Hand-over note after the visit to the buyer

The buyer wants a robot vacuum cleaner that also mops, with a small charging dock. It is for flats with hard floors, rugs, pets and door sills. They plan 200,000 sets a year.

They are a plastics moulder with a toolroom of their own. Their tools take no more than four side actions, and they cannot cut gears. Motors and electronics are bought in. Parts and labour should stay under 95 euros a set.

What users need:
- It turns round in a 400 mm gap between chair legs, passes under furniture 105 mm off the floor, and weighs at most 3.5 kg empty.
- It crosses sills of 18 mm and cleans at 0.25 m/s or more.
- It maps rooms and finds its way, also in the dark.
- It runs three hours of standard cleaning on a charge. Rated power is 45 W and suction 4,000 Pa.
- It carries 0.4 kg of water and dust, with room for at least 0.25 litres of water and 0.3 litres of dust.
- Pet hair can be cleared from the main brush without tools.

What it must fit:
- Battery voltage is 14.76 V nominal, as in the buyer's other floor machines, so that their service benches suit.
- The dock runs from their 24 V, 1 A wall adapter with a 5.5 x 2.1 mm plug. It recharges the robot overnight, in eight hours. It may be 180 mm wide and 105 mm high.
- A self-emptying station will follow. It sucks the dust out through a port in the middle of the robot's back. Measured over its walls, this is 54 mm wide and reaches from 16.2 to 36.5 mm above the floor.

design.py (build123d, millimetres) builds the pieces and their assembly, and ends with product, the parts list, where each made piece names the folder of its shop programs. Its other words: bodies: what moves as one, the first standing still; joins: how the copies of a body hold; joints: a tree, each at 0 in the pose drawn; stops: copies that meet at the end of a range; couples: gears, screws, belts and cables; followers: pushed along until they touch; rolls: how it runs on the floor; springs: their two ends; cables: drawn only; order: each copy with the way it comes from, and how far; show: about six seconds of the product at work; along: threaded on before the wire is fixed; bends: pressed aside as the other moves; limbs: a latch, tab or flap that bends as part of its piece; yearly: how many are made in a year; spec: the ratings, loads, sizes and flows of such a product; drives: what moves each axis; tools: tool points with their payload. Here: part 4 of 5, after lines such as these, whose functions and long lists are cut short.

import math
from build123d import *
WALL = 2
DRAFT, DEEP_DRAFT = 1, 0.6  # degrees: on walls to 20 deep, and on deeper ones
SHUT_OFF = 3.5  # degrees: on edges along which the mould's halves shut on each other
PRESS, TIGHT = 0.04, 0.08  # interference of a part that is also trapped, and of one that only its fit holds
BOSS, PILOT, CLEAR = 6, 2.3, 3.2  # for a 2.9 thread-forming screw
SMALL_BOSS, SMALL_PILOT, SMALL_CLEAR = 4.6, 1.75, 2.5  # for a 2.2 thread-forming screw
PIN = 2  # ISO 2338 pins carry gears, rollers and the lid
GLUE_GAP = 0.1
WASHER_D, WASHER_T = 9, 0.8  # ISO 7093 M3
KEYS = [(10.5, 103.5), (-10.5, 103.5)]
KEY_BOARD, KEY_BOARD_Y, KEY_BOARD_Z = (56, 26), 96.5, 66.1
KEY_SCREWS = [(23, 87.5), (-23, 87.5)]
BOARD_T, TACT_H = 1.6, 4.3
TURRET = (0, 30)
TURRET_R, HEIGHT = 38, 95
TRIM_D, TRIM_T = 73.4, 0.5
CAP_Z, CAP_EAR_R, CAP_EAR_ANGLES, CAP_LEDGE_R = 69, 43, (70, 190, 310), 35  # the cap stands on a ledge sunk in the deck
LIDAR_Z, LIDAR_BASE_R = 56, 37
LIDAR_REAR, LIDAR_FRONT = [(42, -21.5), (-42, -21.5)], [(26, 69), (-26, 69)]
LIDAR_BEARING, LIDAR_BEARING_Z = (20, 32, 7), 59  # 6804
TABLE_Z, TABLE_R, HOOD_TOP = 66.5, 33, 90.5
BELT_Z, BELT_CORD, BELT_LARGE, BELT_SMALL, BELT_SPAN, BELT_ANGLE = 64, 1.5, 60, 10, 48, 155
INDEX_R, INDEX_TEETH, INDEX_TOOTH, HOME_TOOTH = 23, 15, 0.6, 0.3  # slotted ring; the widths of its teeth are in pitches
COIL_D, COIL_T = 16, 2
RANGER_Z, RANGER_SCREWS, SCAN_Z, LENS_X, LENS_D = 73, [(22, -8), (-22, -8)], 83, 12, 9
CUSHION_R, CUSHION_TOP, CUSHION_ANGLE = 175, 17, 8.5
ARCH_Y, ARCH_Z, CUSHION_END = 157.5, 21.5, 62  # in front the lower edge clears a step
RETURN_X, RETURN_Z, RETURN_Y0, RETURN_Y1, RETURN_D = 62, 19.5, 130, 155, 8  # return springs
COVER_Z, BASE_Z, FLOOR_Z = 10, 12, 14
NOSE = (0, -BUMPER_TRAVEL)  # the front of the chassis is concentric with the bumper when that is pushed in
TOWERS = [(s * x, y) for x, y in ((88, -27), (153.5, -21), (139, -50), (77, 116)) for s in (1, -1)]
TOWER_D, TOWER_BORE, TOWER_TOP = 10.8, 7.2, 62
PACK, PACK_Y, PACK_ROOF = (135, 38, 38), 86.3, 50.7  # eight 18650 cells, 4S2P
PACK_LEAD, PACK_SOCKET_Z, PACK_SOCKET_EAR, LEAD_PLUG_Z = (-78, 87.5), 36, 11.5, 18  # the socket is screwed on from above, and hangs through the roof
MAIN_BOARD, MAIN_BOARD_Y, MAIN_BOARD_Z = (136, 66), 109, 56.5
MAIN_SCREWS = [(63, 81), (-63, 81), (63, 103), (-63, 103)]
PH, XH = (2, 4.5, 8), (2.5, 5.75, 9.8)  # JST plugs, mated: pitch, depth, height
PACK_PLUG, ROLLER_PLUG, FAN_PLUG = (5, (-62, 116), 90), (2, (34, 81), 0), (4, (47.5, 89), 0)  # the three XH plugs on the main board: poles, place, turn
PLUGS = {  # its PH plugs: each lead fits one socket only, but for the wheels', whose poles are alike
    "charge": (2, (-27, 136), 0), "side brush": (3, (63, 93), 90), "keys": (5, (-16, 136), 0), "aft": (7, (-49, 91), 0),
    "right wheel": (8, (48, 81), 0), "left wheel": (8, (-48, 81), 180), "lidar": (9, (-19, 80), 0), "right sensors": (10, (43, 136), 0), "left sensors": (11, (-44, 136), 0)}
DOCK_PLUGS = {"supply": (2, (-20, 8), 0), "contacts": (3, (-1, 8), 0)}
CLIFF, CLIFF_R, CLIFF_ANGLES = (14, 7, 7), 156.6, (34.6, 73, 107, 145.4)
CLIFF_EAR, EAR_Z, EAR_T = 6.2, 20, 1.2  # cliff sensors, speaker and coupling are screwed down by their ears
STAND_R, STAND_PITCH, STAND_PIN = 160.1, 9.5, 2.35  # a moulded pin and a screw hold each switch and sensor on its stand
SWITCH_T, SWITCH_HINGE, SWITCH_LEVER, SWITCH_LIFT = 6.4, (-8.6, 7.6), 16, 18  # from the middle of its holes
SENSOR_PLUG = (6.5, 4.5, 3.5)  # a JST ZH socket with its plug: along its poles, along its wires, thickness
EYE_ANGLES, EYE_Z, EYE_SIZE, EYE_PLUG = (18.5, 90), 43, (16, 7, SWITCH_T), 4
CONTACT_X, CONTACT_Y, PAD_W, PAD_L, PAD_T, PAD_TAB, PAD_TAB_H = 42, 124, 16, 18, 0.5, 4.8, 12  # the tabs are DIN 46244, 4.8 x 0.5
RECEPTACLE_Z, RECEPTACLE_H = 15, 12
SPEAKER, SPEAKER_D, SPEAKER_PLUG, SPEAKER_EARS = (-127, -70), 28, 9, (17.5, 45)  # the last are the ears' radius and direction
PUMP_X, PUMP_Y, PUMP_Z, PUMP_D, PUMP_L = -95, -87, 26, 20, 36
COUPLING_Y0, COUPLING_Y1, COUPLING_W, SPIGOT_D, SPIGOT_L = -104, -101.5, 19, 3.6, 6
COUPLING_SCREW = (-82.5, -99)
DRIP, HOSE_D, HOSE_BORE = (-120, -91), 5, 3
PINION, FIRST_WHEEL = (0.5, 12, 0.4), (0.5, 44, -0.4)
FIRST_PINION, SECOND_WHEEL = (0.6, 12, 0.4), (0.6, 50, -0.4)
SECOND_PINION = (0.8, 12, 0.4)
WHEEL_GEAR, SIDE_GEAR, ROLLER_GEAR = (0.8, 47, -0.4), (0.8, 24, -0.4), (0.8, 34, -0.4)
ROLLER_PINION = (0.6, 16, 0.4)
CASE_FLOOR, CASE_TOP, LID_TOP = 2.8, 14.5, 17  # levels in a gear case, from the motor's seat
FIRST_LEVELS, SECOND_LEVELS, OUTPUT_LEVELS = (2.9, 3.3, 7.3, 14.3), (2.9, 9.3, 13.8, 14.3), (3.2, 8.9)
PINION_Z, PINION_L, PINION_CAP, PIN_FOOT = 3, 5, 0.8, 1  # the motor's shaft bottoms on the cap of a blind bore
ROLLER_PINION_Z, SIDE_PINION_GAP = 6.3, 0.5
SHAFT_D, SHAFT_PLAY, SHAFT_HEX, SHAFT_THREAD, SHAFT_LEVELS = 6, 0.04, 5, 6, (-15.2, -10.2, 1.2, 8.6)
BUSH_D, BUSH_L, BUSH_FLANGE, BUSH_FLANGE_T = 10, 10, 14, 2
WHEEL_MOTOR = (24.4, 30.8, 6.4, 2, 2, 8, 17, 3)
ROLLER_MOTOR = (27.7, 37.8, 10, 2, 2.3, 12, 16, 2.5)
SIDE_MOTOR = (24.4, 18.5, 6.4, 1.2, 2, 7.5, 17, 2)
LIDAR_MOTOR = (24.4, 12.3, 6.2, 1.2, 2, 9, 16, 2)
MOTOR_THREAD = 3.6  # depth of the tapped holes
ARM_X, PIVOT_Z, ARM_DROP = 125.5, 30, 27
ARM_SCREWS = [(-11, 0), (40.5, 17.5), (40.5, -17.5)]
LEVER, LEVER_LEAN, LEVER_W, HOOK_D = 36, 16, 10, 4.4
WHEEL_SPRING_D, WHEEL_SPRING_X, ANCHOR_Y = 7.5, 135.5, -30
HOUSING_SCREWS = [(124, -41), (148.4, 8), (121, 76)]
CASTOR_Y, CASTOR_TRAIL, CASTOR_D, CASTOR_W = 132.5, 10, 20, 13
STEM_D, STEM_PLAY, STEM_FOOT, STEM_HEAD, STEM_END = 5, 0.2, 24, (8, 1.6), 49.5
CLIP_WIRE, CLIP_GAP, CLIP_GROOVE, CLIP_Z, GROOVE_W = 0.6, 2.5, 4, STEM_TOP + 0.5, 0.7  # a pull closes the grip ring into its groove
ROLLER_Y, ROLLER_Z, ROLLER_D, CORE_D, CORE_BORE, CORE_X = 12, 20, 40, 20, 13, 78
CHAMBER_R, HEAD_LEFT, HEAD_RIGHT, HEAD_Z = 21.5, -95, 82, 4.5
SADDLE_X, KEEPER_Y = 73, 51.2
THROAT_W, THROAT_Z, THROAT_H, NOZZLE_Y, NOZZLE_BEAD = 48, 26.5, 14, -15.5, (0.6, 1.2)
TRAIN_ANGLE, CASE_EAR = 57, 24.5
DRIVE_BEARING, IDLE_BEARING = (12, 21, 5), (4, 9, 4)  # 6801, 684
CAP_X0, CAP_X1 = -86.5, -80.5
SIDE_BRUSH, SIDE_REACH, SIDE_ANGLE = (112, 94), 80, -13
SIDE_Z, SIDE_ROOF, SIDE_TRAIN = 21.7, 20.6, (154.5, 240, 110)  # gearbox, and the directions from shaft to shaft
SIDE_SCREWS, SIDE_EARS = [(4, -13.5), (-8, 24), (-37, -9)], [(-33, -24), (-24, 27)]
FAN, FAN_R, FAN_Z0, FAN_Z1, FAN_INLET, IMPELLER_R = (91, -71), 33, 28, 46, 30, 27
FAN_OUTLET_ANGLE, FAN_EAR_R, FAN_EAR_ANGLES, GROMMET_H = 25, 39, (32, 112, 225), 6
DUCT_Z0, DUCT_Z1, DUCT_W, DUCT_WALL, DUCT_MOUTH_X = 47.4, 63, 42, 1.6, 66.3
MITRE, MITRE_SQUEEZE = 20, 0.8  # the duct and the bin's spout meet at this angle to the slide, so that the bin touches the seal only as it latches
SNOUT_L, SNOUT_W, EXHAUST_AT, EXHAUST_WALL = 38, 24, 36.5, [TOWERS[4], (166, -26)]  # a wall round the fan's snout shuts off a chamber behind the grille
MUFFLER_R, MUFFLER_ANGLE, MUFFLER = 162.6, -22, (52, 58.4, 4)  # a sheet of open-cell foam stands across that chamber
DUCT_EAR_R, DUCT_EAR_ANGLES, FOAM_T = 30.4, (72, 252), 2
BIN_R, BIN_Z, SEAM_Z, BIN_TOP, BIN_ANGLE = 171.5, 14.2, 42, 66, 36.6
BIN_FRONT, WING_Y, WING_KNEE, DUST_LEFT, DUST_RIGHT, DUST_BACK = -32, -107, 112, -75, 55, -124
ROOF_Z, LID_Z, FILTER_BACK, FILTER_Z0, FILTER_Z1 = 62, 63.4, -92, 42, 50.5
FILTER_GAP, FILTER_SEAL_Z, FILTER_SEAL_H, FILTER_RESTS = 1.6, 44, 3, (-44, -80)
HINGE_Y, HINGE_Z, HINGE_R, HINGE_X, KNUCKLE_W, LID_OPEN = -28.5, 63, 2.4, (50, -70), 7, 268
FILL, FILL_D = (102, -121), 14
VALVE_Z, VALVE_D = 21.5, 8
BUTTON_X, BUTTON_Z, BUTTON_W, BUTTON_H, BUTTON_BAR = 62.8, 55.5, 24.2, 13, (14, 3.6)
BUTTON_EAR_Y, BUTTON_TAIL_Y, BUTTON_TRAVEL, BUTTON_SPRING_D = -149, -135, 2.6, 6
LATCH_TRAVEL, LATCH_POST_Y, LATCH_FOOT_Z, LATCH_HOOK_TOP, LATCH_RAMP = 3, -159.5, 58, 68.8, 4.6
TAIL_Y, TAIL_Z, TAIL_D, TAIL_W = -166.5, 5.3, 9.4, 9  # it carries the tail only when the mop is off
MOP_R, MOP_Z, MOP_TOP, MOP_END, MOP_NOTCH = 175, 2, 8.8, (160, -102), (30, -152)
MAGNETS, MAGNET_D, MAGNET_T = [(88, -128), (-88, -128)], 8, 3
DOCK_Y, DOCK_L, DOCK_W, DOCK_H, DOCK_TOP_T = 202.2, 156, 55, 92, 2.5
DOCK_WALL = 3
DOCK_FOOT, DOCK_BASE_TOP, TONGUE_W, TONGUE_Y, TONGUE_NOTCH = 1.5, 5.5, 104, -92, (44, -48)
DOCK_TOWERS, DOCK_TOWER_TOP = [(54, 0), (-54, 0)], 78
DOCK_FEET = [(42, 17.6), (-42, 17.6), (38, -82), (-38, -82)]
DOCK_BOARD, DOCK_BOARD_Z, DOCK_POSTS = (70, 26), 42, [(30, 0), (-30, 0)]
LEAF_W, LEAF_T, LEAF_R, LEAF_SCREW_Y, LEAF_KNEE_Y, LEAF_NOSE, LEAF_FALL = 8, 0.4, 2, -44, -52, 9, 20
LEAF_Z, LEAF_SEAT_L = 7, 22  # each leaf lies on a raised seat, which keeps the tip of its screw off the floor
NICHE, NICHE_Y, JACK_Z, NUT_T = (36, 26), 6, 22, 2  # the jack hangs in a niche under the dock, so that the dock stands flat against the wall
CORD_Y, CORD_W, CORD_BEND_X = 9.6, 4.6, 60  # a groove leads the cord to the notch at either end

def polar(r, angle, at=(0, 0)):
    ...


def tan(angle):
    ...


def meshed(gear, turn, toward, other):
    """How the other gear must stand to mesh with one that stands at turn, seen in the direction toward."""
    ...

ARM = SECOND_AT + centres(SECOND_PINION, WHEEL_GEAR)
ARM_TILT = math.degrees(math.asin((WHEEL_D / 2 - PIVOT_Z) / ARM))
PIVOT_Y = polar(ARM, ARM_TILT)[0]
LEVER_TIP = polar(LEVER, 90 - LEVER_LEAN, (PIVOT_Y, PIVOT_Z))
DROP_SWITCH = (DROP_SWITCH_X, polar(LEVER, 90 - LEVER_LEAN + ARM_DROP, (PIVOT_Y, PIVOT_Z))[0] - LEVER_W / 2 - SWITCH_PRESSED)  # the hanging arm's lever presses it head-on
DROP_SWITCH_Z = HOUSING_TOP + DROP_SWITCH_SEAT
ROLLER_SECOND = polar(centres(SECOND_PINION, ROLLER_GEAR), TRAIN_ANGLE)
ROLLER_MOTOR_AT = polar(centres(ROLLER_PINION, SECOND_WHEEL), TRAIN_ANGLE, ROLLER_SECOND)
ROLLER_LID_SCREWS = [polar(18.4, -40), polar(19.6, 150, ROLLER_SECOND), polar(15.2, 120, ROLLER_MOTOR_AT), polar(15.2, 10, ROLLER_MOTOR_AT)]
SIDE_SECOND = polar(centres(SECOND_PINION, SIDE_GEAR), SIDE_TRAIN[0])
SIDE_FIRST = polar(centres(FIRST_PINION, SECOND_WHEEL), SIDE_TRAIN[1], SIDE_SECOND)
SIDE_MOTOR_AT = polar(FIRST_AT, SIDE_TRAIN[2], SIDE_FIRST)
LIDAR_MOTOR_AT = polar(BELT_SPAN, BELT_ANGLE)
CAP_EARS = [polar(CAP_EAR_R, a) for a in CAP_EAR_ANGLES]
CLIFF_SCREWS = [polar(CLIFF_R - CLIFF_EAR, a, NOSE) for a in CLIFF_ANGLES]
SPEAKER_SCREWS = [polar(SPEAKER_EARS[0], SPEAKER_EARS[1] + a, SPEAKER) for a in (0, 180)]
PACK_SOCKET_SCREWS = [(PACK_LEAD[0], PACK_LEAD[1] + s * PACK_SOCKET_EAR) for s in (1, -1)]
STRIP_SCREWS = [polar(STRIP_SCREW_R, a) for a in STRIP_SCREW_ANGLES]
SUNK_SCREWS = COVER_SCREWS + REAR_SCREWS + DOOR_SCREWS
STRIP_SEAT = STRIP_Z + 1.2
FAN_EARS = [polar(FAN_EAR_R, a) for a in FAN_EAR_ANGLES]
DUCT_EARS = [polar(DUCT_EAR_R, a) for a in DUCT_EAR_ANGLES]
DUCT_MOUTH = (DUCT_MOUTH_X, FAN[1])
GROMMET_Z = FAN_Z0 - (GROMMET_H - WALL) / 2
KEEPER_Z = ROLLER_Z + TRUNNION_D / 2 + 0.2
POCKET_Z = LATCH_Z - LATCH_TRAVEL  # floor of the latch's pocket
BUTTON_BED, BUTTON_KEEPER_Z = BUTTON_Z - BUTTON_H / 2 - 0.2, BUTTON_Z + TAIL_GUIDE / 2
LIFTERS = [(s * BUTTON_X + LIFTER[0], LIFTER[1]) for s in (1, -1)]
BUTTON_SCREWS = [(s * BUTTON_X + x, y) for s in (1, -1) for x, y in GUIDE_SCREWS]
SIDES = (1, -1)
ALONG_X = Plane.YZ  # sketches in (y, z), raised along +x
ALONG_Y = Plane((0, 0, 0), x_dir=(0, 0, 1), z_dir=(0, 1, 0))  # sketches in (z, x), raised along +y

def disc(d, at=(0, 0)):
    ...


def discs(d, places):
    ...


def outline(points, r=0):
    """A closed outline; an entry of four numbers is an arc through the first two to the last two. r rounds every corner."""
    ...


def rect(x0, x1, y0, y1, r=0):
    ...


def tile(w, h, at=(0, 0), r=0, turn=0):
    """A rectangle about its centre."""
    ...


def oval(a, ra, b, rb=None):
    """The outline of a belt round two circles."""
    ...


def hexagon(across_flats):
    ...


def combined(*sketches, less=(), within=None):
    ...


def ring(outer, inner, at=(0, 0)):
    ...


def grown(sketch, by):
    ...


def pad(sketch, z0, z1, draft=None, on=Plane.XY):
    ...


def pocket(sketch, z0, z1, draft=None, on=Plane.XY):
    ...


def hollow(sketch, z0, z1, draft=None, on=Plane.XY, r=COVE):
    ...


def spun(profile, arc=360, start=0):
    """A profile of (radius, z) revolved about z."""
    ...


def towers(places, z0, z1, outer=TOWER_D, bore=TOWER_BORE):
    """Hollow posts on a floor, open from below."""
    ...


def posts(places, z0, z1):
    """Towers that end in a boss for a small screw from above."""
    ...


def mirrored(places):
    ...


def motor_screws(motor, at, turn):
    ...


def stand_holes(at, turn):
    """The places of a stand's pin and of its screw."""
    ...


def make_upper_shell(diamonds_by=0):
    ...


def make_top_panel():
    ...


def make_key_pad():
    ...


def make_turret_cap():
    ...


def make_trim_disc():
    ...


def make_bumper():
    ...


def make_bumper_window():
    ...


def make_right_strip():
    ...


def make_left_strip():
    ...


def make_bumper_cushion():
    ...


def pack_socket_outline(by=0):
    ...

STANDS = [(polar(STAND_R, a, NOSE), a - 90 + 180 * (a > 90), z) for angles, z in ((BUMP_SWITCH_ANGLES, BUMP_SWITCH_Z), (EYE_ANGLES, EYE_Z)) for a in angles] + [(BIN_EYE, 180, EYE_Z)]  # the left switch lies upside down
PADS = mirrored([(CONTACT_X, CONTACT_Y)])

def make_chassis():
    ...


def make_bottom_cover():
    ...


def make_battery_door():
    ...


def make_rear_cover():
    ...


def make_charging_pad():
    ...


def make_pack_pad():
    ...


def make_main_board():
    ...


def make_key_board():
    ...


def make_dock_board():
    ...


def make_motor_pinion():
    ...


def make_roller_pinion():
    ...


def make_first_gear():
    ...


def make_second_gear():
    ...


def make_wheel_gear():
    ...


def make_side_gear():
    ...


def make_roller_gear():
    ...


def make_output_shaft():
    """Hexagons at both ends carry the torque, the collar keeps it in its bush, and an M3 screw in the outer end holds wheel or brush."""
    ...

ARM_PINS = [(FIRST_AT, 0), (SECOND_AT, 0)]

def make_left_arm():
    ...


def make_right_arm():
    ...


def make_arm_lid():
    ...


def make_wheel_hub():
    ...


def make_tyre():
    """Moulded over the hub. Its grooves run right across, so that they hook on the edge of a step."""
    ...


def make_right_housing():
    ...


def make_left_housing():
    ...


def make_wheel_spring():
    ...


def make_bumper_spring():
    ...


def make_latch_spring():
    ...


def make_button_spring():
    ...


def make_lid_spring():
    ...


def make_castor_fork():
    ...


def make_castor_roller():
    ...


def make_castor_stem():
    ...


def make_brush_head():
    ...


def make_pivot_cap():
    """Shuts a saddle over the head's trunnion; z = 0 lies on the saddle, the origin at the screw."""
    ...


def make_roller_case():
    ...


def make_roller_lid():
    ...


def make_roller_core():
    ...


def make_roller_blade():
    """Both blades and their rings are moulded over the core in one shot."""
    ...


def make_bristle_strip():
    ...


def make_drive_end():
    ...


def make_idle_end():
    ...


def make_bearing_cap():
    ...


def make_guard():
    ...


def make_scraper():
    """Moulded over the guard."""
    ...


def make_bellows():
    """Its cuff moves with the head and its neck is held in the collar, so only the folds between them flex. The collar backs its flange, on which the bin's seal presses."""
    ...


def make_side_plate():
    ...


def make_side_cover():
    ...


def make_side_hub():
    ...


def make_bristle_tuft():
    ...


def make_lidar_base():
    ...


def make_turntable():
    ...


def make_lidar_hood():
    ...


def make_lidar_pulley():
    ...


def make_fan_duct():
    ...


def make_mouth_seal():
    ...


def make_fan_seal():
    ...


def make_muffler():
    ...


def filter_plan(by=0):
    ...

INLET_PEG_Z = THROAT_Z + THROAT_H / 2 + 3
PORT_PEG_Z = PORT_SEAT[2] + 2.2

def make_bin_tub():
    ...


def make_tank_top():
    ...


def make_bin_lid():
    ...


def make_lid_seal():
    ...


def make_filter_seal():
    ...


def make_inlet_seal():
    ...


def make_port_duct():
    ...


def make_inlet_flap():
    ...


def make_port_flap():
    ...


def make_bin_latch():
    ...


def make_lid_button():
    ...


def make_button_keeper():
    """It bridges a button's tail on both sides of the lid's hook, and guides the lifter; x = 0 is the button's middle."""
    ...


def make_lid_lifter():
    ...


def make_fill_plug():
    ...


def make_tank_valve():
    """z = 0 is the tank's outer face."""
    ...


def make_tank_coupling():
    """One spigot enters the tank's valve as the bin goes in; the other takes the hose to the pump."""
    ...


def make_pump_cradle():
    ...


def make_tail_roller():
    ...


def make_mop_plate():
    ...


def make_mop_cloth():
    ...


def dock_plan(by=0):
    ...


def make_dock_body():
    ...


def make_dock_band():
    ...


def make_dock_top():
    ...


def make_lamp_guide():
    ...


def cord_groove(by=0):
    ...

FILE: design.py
def dock_base_plan():
    notch_w, notch_y = TONGUE_NOTCH
    tongue = combined(rect(-TONGUE_W / 2, TONGUE_W / 2, TONGUE_Y, 0, 5), less=[rect(-notch_w / 2, notch_w / 2, TONGUE_Y - 20, notch_y, 8)])
    return combined(dock_plan(-DOCK_WALL - 1.1), tongue)


def make_dock_base():
    under, plan = DOCK_BASE_TOP - WALL, dock_base_plan()
    leaves = [(s * CONTACT_X, LEAF_SCREW_Y) for s in SIDES]
    with BuildPart() as base:
        pad(plan, DOCK_FOOT, DOCK_BASE_TOP, SHUT_OFF)
        pocket(grown(plan, -1.8), DOCK_FOOT, under)
        for z in (DOCK_FOOT, DOCK_BASE_TOP + WALL):
            pad(combined(cord_groove(1.6), within=grown(plan, -0.4)), DOCK_BASE_TOP - 1, z, DRAFT)
        pad(tile(NICHE[0] + 2 * WALL, NICHE[1] + 2 * WALL, (0, NICHE_Y), 6), under, JACK_Z + WALL)
        hollow(tile(*NICHE, (0, NICHE_Y), 4), DOCK_FOOT, JACK_Z)
        pocket(cord_groove(), DOCK_FOOT, DOCK_BASE_TOP)
        pocket(disc(8.2, (0, CORD_Y)), JACK_Z, JACK_Z + WALL)
        towers(DOCK_TOWERS, DOCK_BASE_TOP, DOCK_TOWER_TOP, TOWER_D + 0.6, TOWER_BORE + 0.6)
        pocket(discs(CLEAR, DOCK_TOWERS), DOCK_TOWER_TOP - WALL, DOCK_TOWER_TOP)
        posts(DOCK_POSTS, DOCK_BASE_TOP, DOCK_BOARD_Z)
        pad(Sketch([rect(s * 2, s * 4.4, -DOCK_W / 2 + 4, -DOCK_BOARD[1] / 2 - 0.5) for s in SIDES]), DOCK_BASE_TOP, DOCK_BOARD_Z + 12)  # the baffle shapes the narrow beam
        seats = lambda by: Sketch([tile(LEAF_W + 2 * (WALL + by), LEAF_SEAT_L + 2 * by, (x, LEAF_KNEE_Y + LEAF_SEAT_L / 2), 1) for x, _ in leaves])
        pad(seats(0), DOCK_BASE_TOP, LEAF_Z)
        pocket(seats(-WALL), under, LEAF_Z - WALL)
        pad(discs(SMALL_BOSS, leaves), LEAF_Z - WALL, 0.6)
        pocket(discs(SMALL_PILOT, leaves), LEAF_Z, 0.6, DEEP_DRAFT)
        pad(Sketch([tile(1.4, 8, (x + s * (LEAF_W / 2 + 0.8), y)) for x, y in leaves for s in SIDES]), LEAF_Z, LEAF_Z + 1.2)
        pocket(discs(3, [(x, y + dy) for x, y in leaves for dy in (8, 28)]), under, LEAF_Z, 0)  # for the leads
        pad(Sketch([ring(10, 7, at).face() for at in DOCK_FEET]), under, DOCK_FOOT)
    return base.part


LEAF_CREST = (CONTACT_Y - DOCK_Y, COVER_Z - PAD_T)  # where the leaf meets the robot's pad
LEAF_HEEL_Y = LEAF_SCREW_Y + 10


def leaf_slope():
    """Angle and length of the leaf's straight between its knee and its crest."""
    dy = LEAF_KNEE_Y - LEAF_CREST[0]
    dz = (LEAF_CREST[1] - LEAF_T - LEAF_R) - (LEAF_Z + LEAF_T + LEAF_R)
    apart = 2 * LEAF_R + LEAF_T
    length = math.sqrt(dy * dy + dz * dz - apart * apart)
    return math.degrees(math.atan2(dz, dy) + math.atan2(apart, length)), length


def make_dock_leaf():
    slope, _ = leaf_slope()
    knee, crest = (LEAF_KNEE_Y, LEAF_Z + LEAF_T + LEAF_R), (LEAF_CREST[0], LEAF_CREST[1] - LEAF_T - LEAF_R)
    arc = lambda at, r, a0, a1: [polar(r, a0, at), (*polar(r, (a0 + a1) / 2, at), *polar(r, a1, at))]
    inner, outer, fall = LEAF_R, LEAF_R + LEAF_T, LEAF_FALL
    nose = lambda r: polar(LEAF_NOSE, 180 + fall, polar(r, 90 + fall, crest))
    with BuildPart() as leaf:
        pad(outline([(LEAF_HEEL_Y, LEAF_Z), *arc(knee, outer, 270, 270 - slope), *arc(crest, inner, 90 - slope, 90 + fall), nose(inner), nose(outer),
                     *arc(crest, outer, 90 + fall, 90 - slope), *arc(knee, inner, 270 - slope, 270), (LEAF_HEEL_Y, LEAF_Z + LEAF_T)]), -LEAF_W / 2, LEAF_W / 2, 0, ALONG_X)
        pocket(disc(SMALL_CLEAR, (0, LEAF_SCREW_Y)), LEAF_Z, LEAF_Z + 1)
    return leaf.part


# ---- Bought parts
def pan_screw(d, length, head_d, head_h, pointed):
    r, tip = d / 2, 0.8 * d if pointed else 0.12 * d
    with BuildPart() as screw:
        add(spun([(0, -length), (0.1 * d if pointed else r - tip, -length), (r, tip - length), (r, 0), (head_d / 2, 0), (head_d / 2, 0.5 * head_h), (0.32 * head_d, head_h), (0, head_h)]))
        pocket(combined(tile(d, 0.24 * d), tile(0.24 * d, d)), head_h, 0.4 * head_h, 0)
    return screw.part


def make_sunk_screw():
    with BuildPart() as screw:
        add(spun([(0, -9.5), (0.3, -9.5), (1.45, -7.2), (1.45, -1.3), (2.75, 0), (0, 0)]))
        pocket(combined(tile(2.9, 0.7), tile(0.7, 2.9)), 0, -1)
    return screw.part


def dowel(length):
    with BuildPart() as pin:
        pad(disc(PIN), 0, length, 0)
        chamfer(pin.edges().filter_by(GeomType.CIRCLE), 0.2)
    return pin.part


def annulus(outer, inner, z0, z1):
    with BuildPart() as part:
        pad(ring(outer, inner) if inner else disc(outer), z0, z1, 0)
    return part.part


def bearing_ring(bearing, outer):
    bore, outside, width = bearing
    race = bore + 0.32 * (outside - bore)
    return annulus(outside, race + 0.1, 0, width) if outer else annulus(race, bore, 0, width)


def make_bush():
    with BuildPart() as bush:
        pad(ring(BUSH_D, SHAFT_D), 0, BUSH_FLANGE_T - BUSH_L, 0)
        pad(ring(BUSH_FLANGE, SHAFT_D), 0, BUSH_FLANGE_T)
    return bush.part


def make_clip():
    gap = math.degrees(2 * math.asin(CLIP_GAP / STEM_D))
    with BuildPart() as clip:
        Torus(STEM_D / 2, CLIP_WIRE / 2, major_angle=360 - gap, rotation=(0, 0, gap / 2))
    return clip.part


def motor_can(motor, encoder=False):
    """The can's front lies on z = 0, the shaft points to +z, the screws lie along x."""
    d, length, boss, boss_h, shaft, _, _, thread = motor
    with BuildPart() as can:
        pad(disc(d), 0, 0.15 * length - length, 0)
        fillet(can.faces().sort_by(Axis.Z)[-1].edges(), 0.9)
        pad(disc(d - 1), 0.15 * length - length, -length, 0)  # brush cap
        pad(disc(boss), 0, boss_h)
        pad(Sketch([tile(0.5, 2.6, (s * d / 3, 0)) for s in SIDES]), -length, -length - 2.5)  # terminals
        if encoder:
            pad(disc(d - 1), -length - 1.5, -length - 2.7)  # Hall board
            pad(tile(10, 4, (0, 9)), -length - 2.7, -length - 7, 0)  # its socket
        pocket(disc(d - 5), -4, 4 - length, 0)  # room for the armature
        pocket(disc(shaft + 0.04), boss_h, -length - 3 * encoder, 0)
        pocket(discs(thread, motor_screws(motor, (0, 0), 0)), 0, -MOTOR_THREAD, 0)
    return can.part


def motor_rotor(motor, encoder=False):
    d, length, _, _, shaft, reach, _, _ = motor
    with BuildPart() as rotor:
        pad(disc(shaft), reach, -length - 6 * encoder, 0)
        pad(disc(d - 6), -4.1, 4.1 - length, 0)  # armature
        if encoder:
            pad(disc(12), -length - 3.5, -length - 6)  # magnet disc
    return rotor.part


def make_fan_housing():
    r, outlet = FAN_R, lambda by, reach: rect(0, reach, by - FAN_R, SNOUT_W - FAN_R - by).rotate(Axis.Z, FAN_OUTLET_ANGLE)
    with BuildPart() as fan:
        pad(combined(disc(2 * r), outlet(0, SNOUT_L)), FAN_Z0, FAN_Z1, 0)
        pad(combined(*[oval((0, 0), 9, at, 5) for at in FAN_EARS]), FAN_Z0, FAN_Z0 + WALL)
        pocket(combined(disc(2 * r - 6, (1, -1.2)), outlet(1.5, SNOUT_L + 1)), FAN_Z0 + 1.5, FAN_Z1 - 1.5, 0)  # volute
        pad(discs(4.4, DUCT_EARS), FAN_Z1 - 4.5, DUCT_Z0, 0)
        pocket(discs(SMALL_PILOT, DUCT_EARS), DUCT_Z0, FAN_Z1 - 4.2, 0)
        pocket(disc(FAN_INLET), FAN_Z1, FAN_Z1 - WALL)
        pocket(discs(5.6, FAN_EARS), FAN_Z0, FAN_Z0 + WALL)
        pad(disc(30), FAN_Z0, FAN_Z0 - 10, 0)  # motor
        pad(tile(36, 34, r=6), FAN_Z0 - 10, FAN_Z0 - 11.6)  # its driver board
        pocket(disc(3.04), FAN_Z0 + WALL, FAN_Z0 - 9, 0)
    return fan.part


def make_impeller():
    foot, top = FAN_Z0 + 2.5, FAN_Z1 - 3
    vane = outline([polar(14, 0), (*polar(21, -22), *polar(IMPELLER_R - 0.1, -48)), polar(IMPELLER_R - 0.1, -45), (*polar(21.6, -20), *polar(14, 4))])
    with BuildPart() as impeller:
        pad(disc(2 * IMPELLER_R), foot, foot + 1)
        with PolarLocations(0, 9):
            pad(vane, foot + 1, top - 1, 0)
        pad(ring(2 * IMPELLER_R, FAN_INLET), top - 1, top)
        pad(disc(9), foot, foot + 6, 15)
        pad(disc(3), foot, FAN_Z0 - 9, 0)
    return impeller.part


def make_grommet():
    lip = (GROMMET_H - WALL) / 2
    with BuildPart() as grommet:
        add(spun([(1.5, 0), (4, 0), (4, lip), (2.8, lip), (2.8, lip + WALL), (4, lip + WALL), (4, GROMMET_H), (1.5, GROMMET_H)]))
    return grommet.part


def make_battery():
    length, width, height = PACK
    with BuildPart() as pack:
        pad(rect(-width / 2, width / 2, 0, height, 9), -length / 2, length / 2, 0, ALONG_X)
        chamfer(pack.faces().filter_by(Axis.X).edges(), 1)
    return pack.part


def sensor_plug(at, z0, z1, turn=0, on=Plane.XY):
    """A JST ZH socket on a bought part, with the harness's plug in it."""
    poles, _, thickness = SENSOR_PLUG
    pad(tile(poles, thickness, at, turn=turn), z0, z1 - math.copysign(1.5, z1 - z0), 0, on)
    pad(tile(poles - 0.8, thickness - 1, at, turn=turn), z0, z1, 0, on)


def make_switch_case():
    with BuildPart() as case:
        pad(rect(-9.9, 9.9, -2.9, 7.3, 0.4), 0, SWITCH_T, 0)
        sensor_plug((SWITCH_T / 2, 0), -2.9, -2.9 - SENSOR_PLUG[1], 90, ALONG_Y)
        pocket(discs(STAND_PIN, stand_holes((0, 0), 0)), 0, SWITCH_T, 0)
        pocket(disc(1.3, SWITCH_HINGE), 1.3, 5.1, 0)
    return case.part


def make_switch_lever():
    with BuildPart() as lever:
        pad(combined(disc(1.2, SWITCH_HINGE), tile(SWITCH_LEVER, 0.3, polar(SWITCH_LEVER / 2, SWITCH_LIFT, SWITCH_HINGE), turn=SWITCH_LIFT)), 1.4, 5, 0)
    return lever.part


def make_tact_switch():
    with BuildPart() as switch:
        pad(tile(6, 6), 0, 3.4, 0)
        pad(disc(3.5), 3.4, TACT_H)
    return switch.part


def plug(poles, series=PH):
    """A JST socket with its plug in it."""
    pitch, depth, height = series
    length = pitch * (poles + 1) - 0.1
    with BuildPart() as pair:
        pad(tile(length, depth), 0, height - 2, 0)
        pad(tile(length - 0.2, depth - 1), height - 2, height)
        pocket(tile(length - 4.4, 1, (0, -depth / 2)), height - 2, 2, 0)  # keyway
    return pair.part


def make_lead_plug():
    with BuildPart() as pair:
        pad(oval(PACK_SOCKET_SCREWS[0], 4, PACK_SOCKET_SCREWS[1]), PACK_SOCKET_Z, PACK_SOCKET_Z + EAR_T)
        pocket(discs(SMALL_CLEAR, PACK_SOCKET_SCREWS), PACK_SOCKET_Z, PACK_SOCKET_Z + EAR_T)
        pad(pack_socket_outline(), PACK_SOCKET_Z, LEAD_PLUG_Z + 6, 0)
        pad(pack_socket_outline(-0.6), LEAD_PLUG_Z + 6, LEAD_PLUG_Z, 0)  # the pack's plug
    return pair.part


def make_receptacle():
    """It lies along x, and is pushed down over the tab."""
    with BuildPart() as receptacle:
        pad(tile(PAD_TAB + 2, 2.8, r=0.6), 0, 7, 0)
        pad(disc(2.8), 7, RECEPTACLE_H, 0)
        pocket(tile(PAD_TAB, PAD_T - PRESS), 0, 6.8, 0)
    return receptacle.part


def make_hose():
    start, r = (PUMP_X, PUMP_Y + 6), math.dist((PUMP_X, PUMP_Y + 6), DRIP) / 2
    foot, top = PUMP_Z + PUMP_D / 2 + 1, PUMP_Z + PUMP_D / 2 + 8
    with BuildPart() as hose:
        with BuildLine() as path:
            Line((*start, foot), (*start, top))
            ThreePointArc((*start, top), ((start[0] + DRIP[0]) / 2, (start[1] + DRIP[1]) / 2, top + r), (*DRIP, top))
            Line((*DRIP, top), (*DRIP, MOP_TOP + 0.8))
        sweep(ring(HOSE_D, HOSE_BORE, start).face().moved(Location((0, 0, foot))), path.wire())
    return hose.part


def make_inlet_hose():
    with BuildPart() as hose:
        pad(ring(HOSE_D, HOSE_BORE, (VALVE_Z, PUMP_X)), COUPLING_Y1 + 0.5, PUMP_Y, 0, ALONG_Y)
    return hose.part


def make_cliff_sensor():
    w, d, h = CLIFF
    with BuildPart() as sensor:
        pad(tile(w, d, r=0.5), 0, h, 0)
        pad(tile(w - 2 - GLUE_GAP, d - 2 - GLUE_GAP), 0, -WALL)
        pad(oval((0, -d / 2 + 1), 2.6, (0, -CLIFF_EAR)), EAR_Z - FLOOR_Z, EAR_Z - FLOOR_Z + EAR_T)
        pocket(disc(SMALL_CLEAR, (0, -CLIFF_EAR)), 0, h + 1, 0)
        sensor_plug((0, -0.6), h, h + SENSOR_PLUG[1])
        pocket(discs(3.6, [(-3, 0), (3, 0)]), -WALL, -WALL + 1)  # emitter and receiver
    return sensor.part


def make_eye():
    w, d, h = EYE_SIZE
    with BuildPart() as sensor:
        pad(tile(w, d, r=0.5), 0, h, 0)
        pocket(discs(STAND_PIN, stand_holes((0, 0), 0)), 0, h, 0)
        sensor_plug((-EYE_PLUG, 0), h, h + SENSOR_PLUG[1])
        pocket(discs(3.6, [(h / 2, x) for x in (-5, 0, 5)]), d / 2, d / 2 - 1, on=ALONG_Y)  # lenses
    return sensor.part


def make_speaker():
    """Its cone faces down."""
    ears = [polar(SPEAKER_EARS[0], a) for a in (0, 180)]
    with BuildPart() as speaker:
        pad(combined(oval(ears[0], 2.6, ears[1]), less=[disc(SPEAKER_D - 1), discs(SMALL_CLEAR, ears)]), 0, EAR_T)
        add(spun([(SPEAKER_D / 2, 0), (SPEAKER_D / 2, EAR_T), (11, 3.2), (6.75, 3.2), (6.75, 5), (0, 5), (0, 1), (5, 1.8), (12, 0.6), (12, 0)]))
        sensor_plug((0, SPEAKER_PLUG), 2.4, 3.2 + SENSOR_PLUG[1])
    return speaker.part


def make_pump():
    axis = (PUMP_Z, PUMP_X)
    with BuildPart() as pump:
        pad(disc(PUMP_D, axis), PUMP_Y, PUMP_Y + PUMP_L, 0, ALONG_Y)
        pocket(ring(PUMP_D + 1, PUMP_D - 1, axis), PUMP_Y + 12, PUMP_Y + 13, on=ALONG_Y)  # between head and motor
        sensor_plug(axis, PUMP_Y + PUMP_L, PUMP_Y + PUMP_L + SENSOR_PLUG[1], 90, ALONG_Y)
        pad(ring(3.4, 1.8, (VALVE_Z, PUMP_X)), PUMP_Y, PUMP_Y - SPIGOT_L, 0, ALONG_Y)  # inlet spigot
        pad(ring(3.4, 1.8, (PUMP_X, PUMP_Y + 6)), PUMP_Z + PUMP_D / 2 - 1, PUMP_Z + PUMP_D / 2 + SPIGOT_L, 0)  # outlet spigot
    return pump.part


def make_strainer():
    with BuildPart() as strainer:
        add(spun([(0, -11), (2.5, -11), (VALVE_D / 2 + 0.7, -8.5), (VALVE_D / 2 + 0.7, -3.3), (VALVE_D / 2 + 0.1, -3.3), (VALVE_D / 2 + 0.1, -8.3), (2.3, -10.5), (0, -10.5)]))
    return strainer.part


def make_filter():
    y0, y1, count = FILTER_BACK + 3, BIN_FRONT - WALL - 3, 14
    pleats = [(y0 + (y1 - y0) * k / (2 * count), FILTER_Z1 - 1.6 if k % 2 else FILTER_Z0 + 0.4) for k in range(2 * count + 1)]
    with BuildPart() as element:
        pad(combined(filter_plan(), less=[filter_plan(-2.2)]), FILTER_Z0, FILTER_Z1, 0)
        pad(outline(pleats + [(y, z + 1.2) for y, z in pleats[::-1]]), DUST_LEFT + 5, DUST_RIGHT - 5, 0, ALONG_X)
    return element.part


def make_ranger():
    with BuildPart() as ranger:
        pad(combined(disc(56), within=rect(-28, 28, -20, 18)), RANGER_Z, RANGER_Z + 1.2)
        pocket(discs(SMALL_CLEAR, RANGER_SCREWS), RANGER_Z, RANGER_Z + 1.2)
        pad(rect(-18, 18, -4, 12, 1), RANGER_Z + 1.2, SCAN_Z + 5, 0)
        pad(discs(LENS_D, [(SCAN_Z, s * LENS_X) for s in SIDES]), 12, 25.5, 0, ALONG_Y)  # laser and camera
    return ranger.part


def make_light_barrier():
    foot = LIDAR_Z + WALL
    with BuildPart() as barrier:
        pad(tile(5, 6.6, (0, -INDEX_R)), foot, foot + 5.5, 0)
        pocket(tile(6, 2.4, (0, -INDEX_R)), foot + 2, foot + 6, 0)
    return barrier.part


def make_belt():
    path = oval((0, 0), BELT_LARGE / 2, LIDAR_MOTOR_AT, BELT_SMALL / 2).outer_wire()
    with BuildPart() as belt:
        with BuildSketch(Plane(path @ 0, z_dir=path % 0)):
            Circle(BELT_CORD / 2)
        sweep(path=path)
    return belt.part


def make_jack():
    with BuildPart() as jack:
        add(spun([(3, 2), (5, 2), (5, 0), (4, 0), (4, -8), (3.25, -8), (3.25, -13), (0, -13), (0, 0), (1, 0), (1, -7), (3, -7)]))
    return jack.part


def make_jack_nut():
    with BuildPart() as nut:
        pad(combined(hexagon(10), less=[disc(8)]), 0, NUT_T)
    return nut.part


def make_foot():
    with BuildPart() as foot:
        add(spun([(0, 0), (5, 0), (4.2, -DOCK_FOOT), (0, -DOCK_FOOT)]))
    return foot.part


# ---- Where the pieces go
def at(place, z=0, turn=0):
    return Location((*place, z), turn)


def under(place, z=0, turn=0):
    """Upside down: a screw from below, a motor whose shaft points down."""
    return at(place, z, turn) * Rot(X=180)


def facing(origin, way, x_dir):
    return Plane(origin, x_dir=x_dir, z_dir=way).location


HOME = Location()
ARMS = [facing((side * ARM_X, PIVOT_Y, PIVOT_Z), (side, 0, 0), (0, *polar(1, 180 - ARM_TILT))) for side in SIDES]
AXLES = [arm * at((ARM, 0)) for arm in ARMS]
ROLLER = Location((0, ROLLER_Y, ROLLER_Z))
ROLLER_CASE = facing((HEAD_RIGHT, ROLLER_Y, ROLLER_Z), (1, 0, 0), (0, 1, 0))
SIDE_CASE = at(SIDE_BRUSH, SIDE_Z)
SIDE_HUB = at(SIDE_BRUSH, 0, SIDE_ANGLE)
SIDE_SHAFT = at(SIDE_BRUSH, SIDE_Z, SIDE_ANGLE)
LIDAR, BLOWER, CASTOR, DOCK = at(TURRET), at(FAN), at((0, CASTOR_Y)), at((0, DOCK_Y))

ARM_SECOND_TURN = meshed(WHEEL_GEAR, 0, 180, SECOND_PINION)
ARM_FIRST_TURN = meshed(SECOND_WHEEL, ARM_SECOND_TURN, 180, FIRST_PINION)
SIDE_SECOND_TURN = meshed(SIDE_GEAR, SIDE_ANGLE, SIDE_TRAIN[0], SECOND_PINION)
SIDE_FIRST_TURN = meshed(SECOND_WHEEL, SIDE_SECOND_TURN, SIDE_TRAIN[1], FIRST_PINION)
ROLLER_SECOND_TURN = meshed(ROLLER_GEAR, 0, TRAIN_ANGLE, SECOND_PINION)
FIRST_GEARS = [*[arm * at(ARM_PINS[0], 0, ARM_FIRST_TURN) for arm in ARMS], SIDE_CASE * under(SIDE_FIRST, SIDE_ROOF - 0.2 + FIRST_LEVELS[0], SIDE_FIRST_TURN)]
SECOND_GEARS = [*[arm * at(ARM_PINS[1], 0, ARM_SECOND_TURN) for arm in ARMS], SIDE_CASE * at(SIDE_SECOND, 0, SIDE_SECOND_TURN), ROLLER_CASE * at(ROLLER_SECOND, 0, ROLLER_SECOND_TURN)]
PINIONS = [*[arm * at((0, 0), PINION_Z, meshed(FIRST_WHEEL, ARM_FIRST_TURN, 180, PINION)) for arm in ARMS],
           SIDE_CASE * under(SIDE_MOTOR_AT, SIDE_ROOF - SIDE_PINION_GAP, meshed(FIRST_WHEEL, SIDE_FIRST_TURN, SIDE_TRAIN[2], PINION))]
WHEEL_MOTORS = [arm * at((0, 0), 0, 90) for arm in ARMS]
ROLLER_MOTOR_PLACE = ROLLER_CASE * at(ROLLER_MOTOR_AT, 0, TRAIN_ANGLE + 90)
SIDE_MOTOR_PLACE = SIDE_CASE * under(SIDE_MOTOR_AT, SIDE_ROOF + WALL, SIDE_TRAIN[2] + 90)
LIDAR_MOTOR_PLACE = LIDAR * at(LIDAR_MOTOR_AT, LIDAR_Z, BELT_ANGLE + 90)
SWITCHES = [place for (x, y), turn, z in ((DROP_SWITCH, 0, DROP_SWITCH_Z), STANDS[0]) for place in (at((x, y), z, turn), under((-x, y), z + SWITCH_T, 180 - turn))]
EYES = [at(place, z, turn) for place, turn, z in STANDS[2:]]
CLIFFS = [at(polar(CLIFF_R, a, NOSE), FLOOR_Z, a - 90) for a in CLIFF_ANGLES]
SPEAKER_PLACE = at(SPEAKER, EAR_Z, SPEAKER_EARS[1])
RECEPTACLES = [at((x, y - (PAD_L - PAD_T) / 2), RECEPTACLE_Z) for x, y in PADS]
BUTTONS = [Location((BUTTON_X, 0, BUTTON_Z)), Location((-BUTTON_X, 0, BUTTON_Z)) * Rot(Y=180)]
VALVE = facing((PUMP_X, WING_Y - 0.2, VALVE_Z), (0, 1, 0), (1, 0, 0))
XH_PLUGS = {"battery": PACK_PLUG, "roller": ROLLER_PLUG, "fan": FAN_PLUG}
SOCKETS = {**{name: (poles, at(place, MAIN_BOARD_Z + BOARD_T, turn)) for name, (poles, place, turn) in {**PLUGS, **XH_PLUGS}.items()},
           **{name: (poles, DOCK * at(place, DOCK_BOARD_Z + BOARD_T, turn)) for name, (poles, place, turn) in DOCK_PLUGS.items()}}
JACK = DOCK * under((0, CORD_Y), JACK_Z)
KEEPERS = [(side * SADDLE_X, KEEPER_Y) for side in SIDES]
LEAVES = [(side * CONTACT_X, LEAF_SCREW_Y) for side in SIDES]
LID_SEAT = CASE_TOP + 1.2

FASTENERS = {  # for each kind, its places by what they hold
    "Screw": {
        "shell": [under(p, TOWER_TOP - WALL) for p in TOWERS],
        "housings": [under(p, BASE_Z) for p in mirrored(HOUSING_SCREWS)],
        "keepers": [at(p, KEEPER_Z + WALL + 0.4) for p in KEEPERS],
        "side drive": [SIDE_CASE * at(p, WALL) for p in SIDE_EARS],
        "latch": [at((0, LATCH_POST_Y), LATCH_FOOT_Z + WASHER_T)],
        "dock": [DOCK * under(p, DOCK_TOWER_TOP - WALL) for p in DOCK_TOWERS]},
    "Small screw": {
        "right": [ARMS[0] * at(p, LID_SEAT) for p in ARM_SCREWS],
        "left": [ARMS[1] * at(p, LID_SEAT) for p in ARM_SCREWS],
        "roller lid": [ROLLER_CASE * at(p, LID_SEAT) for p in ROLLER_LID_SCREWS],
        "roller case": [ROLLER_CASE * at((side * CASE_EAR, 0), WALL) for side in SIDES],
        "side cover": [SIDE_CASE * under(p, 1) for p in SIDE_SCREWS],
        "lidar": [at(p, LIDAR_Z + WALL) for p in LIDAR_REAR + LIDAR_FRONT],
        "cap": [LIDAR * at(p, CAP_Z + WALL) for p in CAP_EARS],
        "ranger": [LIDAR * at(p, RANGER_Z + 1.2) for p in RANGER_SCREWS],
        "main board": [at(p, MAIN_BOARD_Z + BOARD_T) for p in MAIN_SCREWS],
        "key board": [under(p, KEY_BOARD_Z) for p in KEY_SCREWS],
        "strip": [under(p, STRIP_SEAT) for p in mirrored(STRIP_SCREWS)],
        "duct": [BLOWER * at(p, DUCT_Z0 + DUCT_WALL) for p in DUCT_EARS],
        "dock": [DOCK * at(p, DOCK_BOARD_Z + BOARD_T) for p in DOCK_POSTS],
        "ears": [at(p, EAR_Z + EAR_T) for p in CLIFF_SCREWS + SPEAKER_SCREWS],
        "buttons": [at(p, BUTTON_KEEPER_Z + WALL) for p in BUTTON_SCREWS],
        "coupling": [at(COUPLING_SCREW, EAR_Z + EAR_T + 0.6)],
        "pack socket": [at(p, PACK_SOCKET_Z + EAR_T) for p in PACK_SOCKET_SCREWS],
        "contacts": [DOCK * at(p, LEAF_Z + LEAF_T) for p in LEAVES]},
    "Sensor screw": {
        "switches": [at(p, z + SWITCH_T) for place, turn, z in ((DROP_SWITCH, 0, DROP_SWITCH_Z), STANDS[0]) for p in mirrored(stand_holes(place, turn)[1:])],
        "eyes": [at(stand_holes(place, turn)[1], z + SWITCH_T) for place, turn, z in STANDS[2:]]},
    "Wheel motor screw": {name: [arm * at(p, WALL) for p in motor_screws(WHEEL_MOTOR, (0, 0), 90)] for name, arm in zip(("right", "left"), ARMS)},
    "Small motor screw": {
        "side": [SIDE_MOTOR_PLACE * at(p, WALL) for p in motor_screws(SIDE_MOTOR, (0, 0), 0)],
        "lidar": [LIDAR_MOTOR_PLACE * at(p, WALL) for p in motor_screws(LIDAR_MOTOR, (0, 0), 0)]},
    "Gear pin": {
        "right": [ARMS[0] * at(p, PIN_FOOT) for p in ARM_PINS],
        "left": [ARMS[1] * at(p, PIN_FOOT) for p in ARM_PINS],
        "roller": [ROLLER_CASE * at(ROLLER_SECOND, PIN_FOOT)],
        "tail": [facing((-8, TAIL_Y, TAIL_Z), (1, 0, 0), (0, 1, 0))]},
    "Long pin": {
        "side": [SIDE_CASE * at(p, PIN_FOOT) for p in (SIDE_SECOND, SIDE_FIRST)]},
}


def every(kind, shape):
    return [place * shape for places in FASTENERS[kind].values() for place in places]


def copies(places, shape):
    return [place * shape for place in places]


def plugs(poles):
    return copies([place for name, (count, place) in SOCKETS.items() if count == poles and name not in XH_PLUGS], plug(poles))


def named(kind, *groups):
    """The copies of a fastener that belong to these groups."""
    owners = [group for group, places in FASTENERS[kind].items() for _ in places]
    return [f"{kind}-{k + 1}" for k, group in enumerate(owners) if group in groups]


def some(piece, *numbers):
    return [f"{piece}-{k}" for k in numbers]


def ones(*pieces):
    return [f"{piece}-1" for piece in pieces]


if __name__ == "__main__":
    assembly = Compound(children=[
        HOME * make_chassis(),  # Chassis-1
        HOME * make_upper_shell(),  # Upper shell-1
        HOME * make_top_panel(),  # Top panel-1
        HOME * make_key_pad(),  # Key pad-1
        HOME * make_bottom_cover(),  # Bottom cover-1
        HOME * make_rear_cover(),  # Rear cover-1
        HOME * make_battery_door(),  # Battery door-1
        LIDAR * make_turret_cap(),  # Turret cap-1
        at(TURRET, HEIGHT - TRIM_T) * make_trim_disc(),  # Trim disc-1
        HOME * make_bumper(),  # Bumper-1
        HOME * make_bumper_window(),  # Bumper window-1
        HOME * make_right_strip(),  # Right bumper strip-1
        HOME * make_left_strip(),  # Left bumper strip-1
        *copies([HOME, at((0, 0), 0, 180 - CUSHION_END - CUSHION_ANGLE)], make_bumper_cushion()),  # Bumper cushion
        *copies([facing((side * RETURN_X, RETURN_Y0, RETURN_Z), (0, 1, 0), (1, 0, 0)) for side in SIDES], make_bumper_spring()),  # Bumper spring

        HOME * make_right_housing(),  # Right wheel housing-1
        HOME * make_left_housing(),  # Left wheel housing-1
        ARMS[0] * make_right_arm(),  # Right arm-1
        ARMS[1] * make_left_arm(),  # Left arm-1
        *copies(ARMS, make_arm_lid()),  # Arm lid
        *copies(WHEEL_MOTORS, motor_can(WHEEL_MOTOR, True)),  # Wheel motor
        *copies(WHEEL_MOTORS, motor_rotor(WHEEL_MOTOR, True)),  # Wheel motor rotor
        *copies(PINIONS, make_motor_pinion()),  # Motor pinion
        *copies(FIRST_GEARS, make_first_gear()),  # First gear
        *copies(SECOND_GEARS, make_second_gear()),  # Second gear
        *copies(AXLES, make_wheel_gear()),  # Wheel gear
        *copies([*AXLES, SIDE_SHAFT], make_output_shaft()),  # Output shaft
        *copies([place * under((0, 0), BUSH_FLANGE_T - BUSH_L) for place in (*AXLES, SIDE_CASE)], make_bush()),  # Bush
        *copies(AXLES, make_wheel_hub()),  # Wheel hub
        *copies(AXLES, make_tyre()),  # Tyre
        *copies([facing((side * WHEEL_SPRING_X, ANCHOR_Y - HOOK_D / 2, LEVER_TIP[1]), (0, 1, 0), (1, 0, 0)) for side in SIDES], make_wheel_spring()),  # Wheel spring
        *copies(SWITCHES, make_switch_case()),  # Microswitch
        *copies(SWITCHES, make_switch_lever()),  # Microswitch lever

        CASTOR * make_castor_fork(),  # Castor fork-1
        CASTOR * make_castor_stem(),  # Castor stem-1
        facing((0, CASTOR_Y - CASTOR_TRAIL, CASTOR_D / 2), (1, 0, 0), (0, 1, 0)) * make_castor_roller(),  # Castor roller-1
        facing((-10, CASTOR_Y - CASTOR_TRAIL, CASTOR_D / 2), (1, 0, 0), (0, 1, 0)) * dowel(20),  # Castor pin-1
        at((0, CASTOR_Y), CLIP_Z + CLIP_WIRE / 2) * make_clip(),  # Castor clip-1

        HOME * make_brush_head(),  # Brush head-1
        *copies([at(p, KEEPER_Z) for p in KEEPERS], make_pivot_cap()),  # Pivot cap
        HOME * make_guard(),  # Roller guard-1
        HOME * make_scraper(),  # Scraper lip-1
        HOME * make_bellows(),  # Bellows-1
        ROLLER_CASE * make_roller_case(),  # Roller gear case-1
        ROLLER_CASE * make_roller_lid(),  # Roller gear lid-1
        ROLLER_MOTOR_PLACE * motor_can(ROLLER_MOTOR),  # Roller motor-1
        ROLLER_MOTOR_PLACE * motor_rotor(ROLLER_MOTOR),  # Roller motor rotor-1
        ROLLER_CASE * at(ROLLER_MOTOR_AT, ROLLER_PINION_Z, meshed(SECOND_WHEEL, ROLLER_SECOND_TURN, TRAIN_ANGLE, ROLLER_PINION)) * make_roller_pinion(),  # Roller pinion-1
        ROLLER_CASE * make_roller_gear(),  # Roller gear-1
        ROLLER_CASE * at((0, 0), -WALL) * bearing_ring(DRIVE_BEARING, True),  # Drive bearing outer-1
        ROLLER_CASE * at((0, 0), -WALL) * bearing_ring(DRIVE_BEARING, False),  # Drive bearing inner-1
        ROLLER * make_roller_core(),  # Roller core-1
        ROLLER * make_roller_blade(),  # Roller blade-1
        *copies([ROLLER * Rot(X=turn) for turn in (90, 270)], make_bristle_strip()),  # Bristle strip
        ROLLER * facing((CORE_X, 0, 0), (1, 0, 0), (0, 1, 0)) * make_drive_end(),  # Roller drive end-1
        ROLLER * facing((-CORE_X, 0, 0), (-1, 0, 0), (0, 0, 1)) * make_idle_end(),  # Roller idle end-1
        ROLLER * facing((CAP_X1, 0, 0), (-1, 0, 0), (0, 0, 1)) * bearing_ring(IDLE_BEARING, True),  # Idle bearing outer-1
        ROLLER * facing((CAP_X1, 0, 0), (-1, 0, 0), (0, 0, 1)) * bearing_ring(IDLE_BEARING, False),  # Idle bearing inner-1
        HOME * make_bearing_cap(),  # Bearing cap-1

        SIDE_CASE * make_side_plate(),  # Side gear plate-1
        SIDE_CASE * make_side_cover(),  # Side gear cover-1
        SIDE_MOTOR_PLACE * motor_can(SIDE_MOTOR),  # Side brush motor-1
        SIDE_MOTOR_PLACE * motor_rotor(SIDE_MOTOR),  # Side brush motor rotor-1
        SIDE_SHAFT * make_side_gear(),  # Side gear-1
        SIDE_HUB * make_side_hub(),  # Side brush hub-1
        *copies([SIDE_HUB * Rot(Z=120 * k) for k in range(3)], make_bristle_tuft()),  # Bristle tuft

        LIDAR * make_lidar_base(),  # Lidar base-1
        LIDAR * make_turntable(),  # Lidar turntable-1
        LIDAR * make_lidar_hood(),  # Lidar hood-1
        LIDAR * make_ranger(),  # Laser ranger-1
        at(TURRET, LIDAR_BEARING_Z) * bearing_ring(LIDAR_BEARING, True),  # Lidar bearing outer-1
        at(TURRET, LIDAR_BEARING_Z) * bearing_ring(LIDAR_BEARING, False),  # Lidar bearing inner-1
        *copies([at(TURRET, z) for z in (LIDAR_BEARING_Z + LIDAR_BEARING[2] - COIL_T, TABLE_Z)], annulus(COIL_D, 5, 0, COIL_T)),  # Lidar coil
        LIDAR * make_light_barrier(),  # Light barrier-1
        LIDAR_MOTOR_PLACE * motor_can(LIDAR_MOTOR),  # Lidar motor-1
        LIDAR_MOTOR_PLACE * motor_rotor(LIDAR_MOTOR),  # Lidar motor rotor-1
        LIDAR * at(LIDAR_MOTOR_AT) * make_lidar_pulley(),  # Lidar pulley-1
        at(TURRET, BELT_Z) * make_belt(),  # Lidar belt-1

        BLOWER * make_fan_housing(),  # Fan-1
        BLOWER * make_impeller(),  # Fan impeller-1
        *copies([BLOWER * at(p, GROMMET_Z) for p in FAN_EARS], make_grommet()),  # Fan grommet
        BLOWER * make_fan_duct(),  # Fan duct-1
        at(FAN, DUCT_Z0 - FOAM_T) * make_fan_seal(),  # Fan seal-1
        facing((*polar(-FOAM_T, MITRE, DUCT_MOUTH), 0), (*polar(1, MITRE), 0), (*polar(1, MITRE + 90), 0)) * make_mouth_seal(),  # Duct seal-1
        facing((*polar(MUFFLER_R, MUFFLER_ANGLE), FLOOR_Z), (*polar(1, MUFFLER_ANGLE), 0), (*polar(1, MUFFLER_ANGLE + 90), 0)) * make_muffler(),  # Muffler-1

        HOME * make_bin_tub(),  # Bin tub-1
        HOME * make_tank_top(),  # Tank top-1
        HOME * make_bin_lid(),  # Bin lid-1
        at((0, 0), LID_Z - FOAM_T) * make_lid_seal(),  # Lid seal-1
        *copies([facing((x - math.copysign(4, x), HINGE_Y, HINGE_Z), (x, 0, 0), (0, 1, 0)) for x in HINGE_X], dowel(8)),  # Lid pin
        HOME * make_port_duct(),  # Port duct-1
        facing((0, BIN_FRONT - WALL - 0.06, INLET_PEG_Z), (0, -1, tan(DEEP_DRAFT)), (1, 0, 0)) * make_inlet_flap(),  # Inlet flap-1
        facing((0, BIN_FRONT - (SEAM_Z - THROAT_Z) * tan(DEEP_DRAFT), THROAT_Z), (0, 1, -tan(DEEP_DRAFT)), (0, tan(DEEP_DRAFT), 1)) * make_inlet_seal(),  # Inlet seal-1
        facing((0, DUST_BACK, PORT_PEG_Z), (0, -1, 0), (1, 0, 0)) * make_port_flap(),  # Port flap-1
        HOME * make_filter(),  # Filter-1
        at((0, 0), FILTER_SEAL_Z) * make_filter_seal(),  # Filter seal-1
        HOME * make_bin_latch(),  # Bin latch-1
        at((0, LATCH_POST_Y), POCKET_Z) * make_latch_spring(),  # Latch spring-1
        *copies(BUTTONS, make_lid_button()),  # Lid button
        *copies([facing((side * BUTTON_X, BUTTON_TAIL_Y, BUTTON_Z), (0, 1, 0), (1, 0, 0)) for side in SIDES], make_button_spring()),  # Button spring
        *copies([at((side * BUTTON_X, 0)) for side in SIDES], make_button_keeper()),  # Button keeper
        *copies([at(p) for p in LIFTERS], make_lid_lifter()),  # Lid lifter
        *copies([at(p, BUTTON_BED) for p in LIFTERS], make_lid_spring()),  # Lid spring
        at(FILL, ROOF_Z) * make_fill_plug(),  # Fill plug-1
        VALVE * make_tank_valve(),  # Tank valve-1
        VALVE * make_strainer(),  # Strainer-1
        facing((0, TAIL_Y, TAIL_Z), (1, 0, 0), (0, 1, 0)) * make_tail_roller(),  # Tail roller-1
        *copies([at(p, BIN_Z - k * MAGNET_T) for k in (1, 2) for p in MAGNETS], annulus(MAGNET_D, 0, 0, MAGNET_T)),  # Magnet
        HOME * make_mop_plate(),  # Mop plate-1
        HOME * make_mop_cloth(),  # Mop cloth-1
        HOME * make_pump(),  # Water pump-1
        HOME * make_pump_cradle(),  # Pump cradle-1
        HOME * make_tank_coupling(),  # Tank coupling-1
        HOME * make_inlet_hose(),  # Inlet hose-1
        HOME * make_hose(),  # Water hose-1

        at((0, PACK_Y), BASE_Z) * make_battery(),  # Battery-1
        at((0, PACK_Y), PACK_ROOF - 1) * make_pack_pad(),  # Battery pad-1
        at((0, MAIN_BOARD_Y), MAIN_BOARD_Z) * make_main_board(),  # Main board-1
        at((0, KEY_BOARD_Y), KEY_BOARD_Z) * make_key_board(),  # Key board-1
        *copies([at(p, KEY_BOARD_Z + BOARD_T) for p in KEYS], make_tact_switch()),  # Key switch
        *plugs(2),  # Plug 2
        *plugs(3),  # Plug 3
        SOCKETS["fan"][1] * plug(FAN_PLUG[0], XH),  # Plug 4-1
        *plugs(5),  # Plug 5
        *plugs(7),  # Plug 7
        *plugs(8),  # Plug 8
        *plugs(9),  # Plug 9
        *plugs(10),  # Plug 10
        *plugs(11),  # Plug 11
        SOCKETS["roller"][1] * plug(ROLLER_PLUG[0], XH),  # Roller plug-1
        SOCKETS["battery"][1] * plug(PACK_PLUG[0], XH),  # Battery plug-1
        HOME * make_lead_plug(),  # Pack plug-1
        *copies(CLIFFS, make_cliff_sensor()),  # Cliff sensor
        *copies(EYES, make_eye()),  # Infrared sensor
        SPEAKER_PLACE * make_speaker(),  # Speaker-1
        *copies([at(p, COVER_Z - PAD_T) for p in PADS], make_charging_pad()),  # Charging pad
        *copies(RECEPTACLES, make_receptacle()),  # Pad receptacle

        DOCK * make_dock_base(),  # Dock base-1
        DOCK * make_dock_body(),  # Dock body-1
        DOCK * make_dock_band(),  # Dock band-1
        DOCK * make_dock_top(),  # Dock top-1
        DOCK * make_lamp_guide(),  # Lamp guide-1
        at((0, DOCK_Y), DOCK_BOARD_Z) * make_dock_board(),  # Dock board-1
        *copies([at((side * CONTACT_X, DOCK_Y)) for side in SIDES], make_dock_leaf()),  # Dock contact
        JACK * make_jack(),  # Dock jack-1
        JACK * at((0, 0), -WALL - NUT_T) * make_jack_nut(),  # Jack nut-1
        *copies([DOCK * at(p, DOCK_FOOT) for p in DOCK_FEET], make_foot()),  # Dock foot

        *every("Screw", pan_screw(2.9, 9.5, 5.5, 2.4, True)),  # Screw
        *every("Small screw", pan_screw(2.2, 6.5, 4.2, 1.8, True)),  # Small screw
        *every("Sensor screw", pan_screw(2.2, 13, 4.2, 1.8, True)),  # Sensor screw
        *copies([BLOWER * at(p, GROMMET_Z + GROMMET_H) for p in FAN_EARS], pan_screw(2.9, 13, 5.5, 2.4, True)),  # Fan screw
        *copies([under(p, COVER_Z) for p in SUNK_SCREWS], make_sunk_screw()),  # Cover screw
        *every("Wheel motor screw", pan_screw(3, 5, 5.6, 2.4, False)),  # Wheel motor screw
        *copies([ROLLER_MOTOR_PLACE * at(p, WALL) for p in motor_screws(ROLLER_MOTOR, (0, 0), 0)], pan_screw(2.5, 5, 5, 2.1, False)),  # Roller motor screw
        *every("Small motor screw", pan_screw(2, 4, 4, 1.6, False)),  # Small motor screw
        *copies([place * under((0, 0), SHAFT_LEVELS[0] - 1.8) for place in (*AXLES, SIDE_SHAFT)], pan_screw(3, 6, 5.6, 2.4, False)),  # Hub screw
        at((0, LATCH_POST_Y), LATCH_FOOT_Z) * annulus(WASHER_D, CLEAR, 0, WASHER_T),  # Washer-1
        *every("Gear pin", dowel(16)),  # Gear pin
        *every("Long pin", dowel(20)),  # Long pin
    ])


# ---- The product
WHITE, BLACK, GREY, SMOKED = "#f4f4f2 plastic", "#1c1c1e plastic", "#b4b5b7 plastic", "#4a4b4e smoked clear plastic"
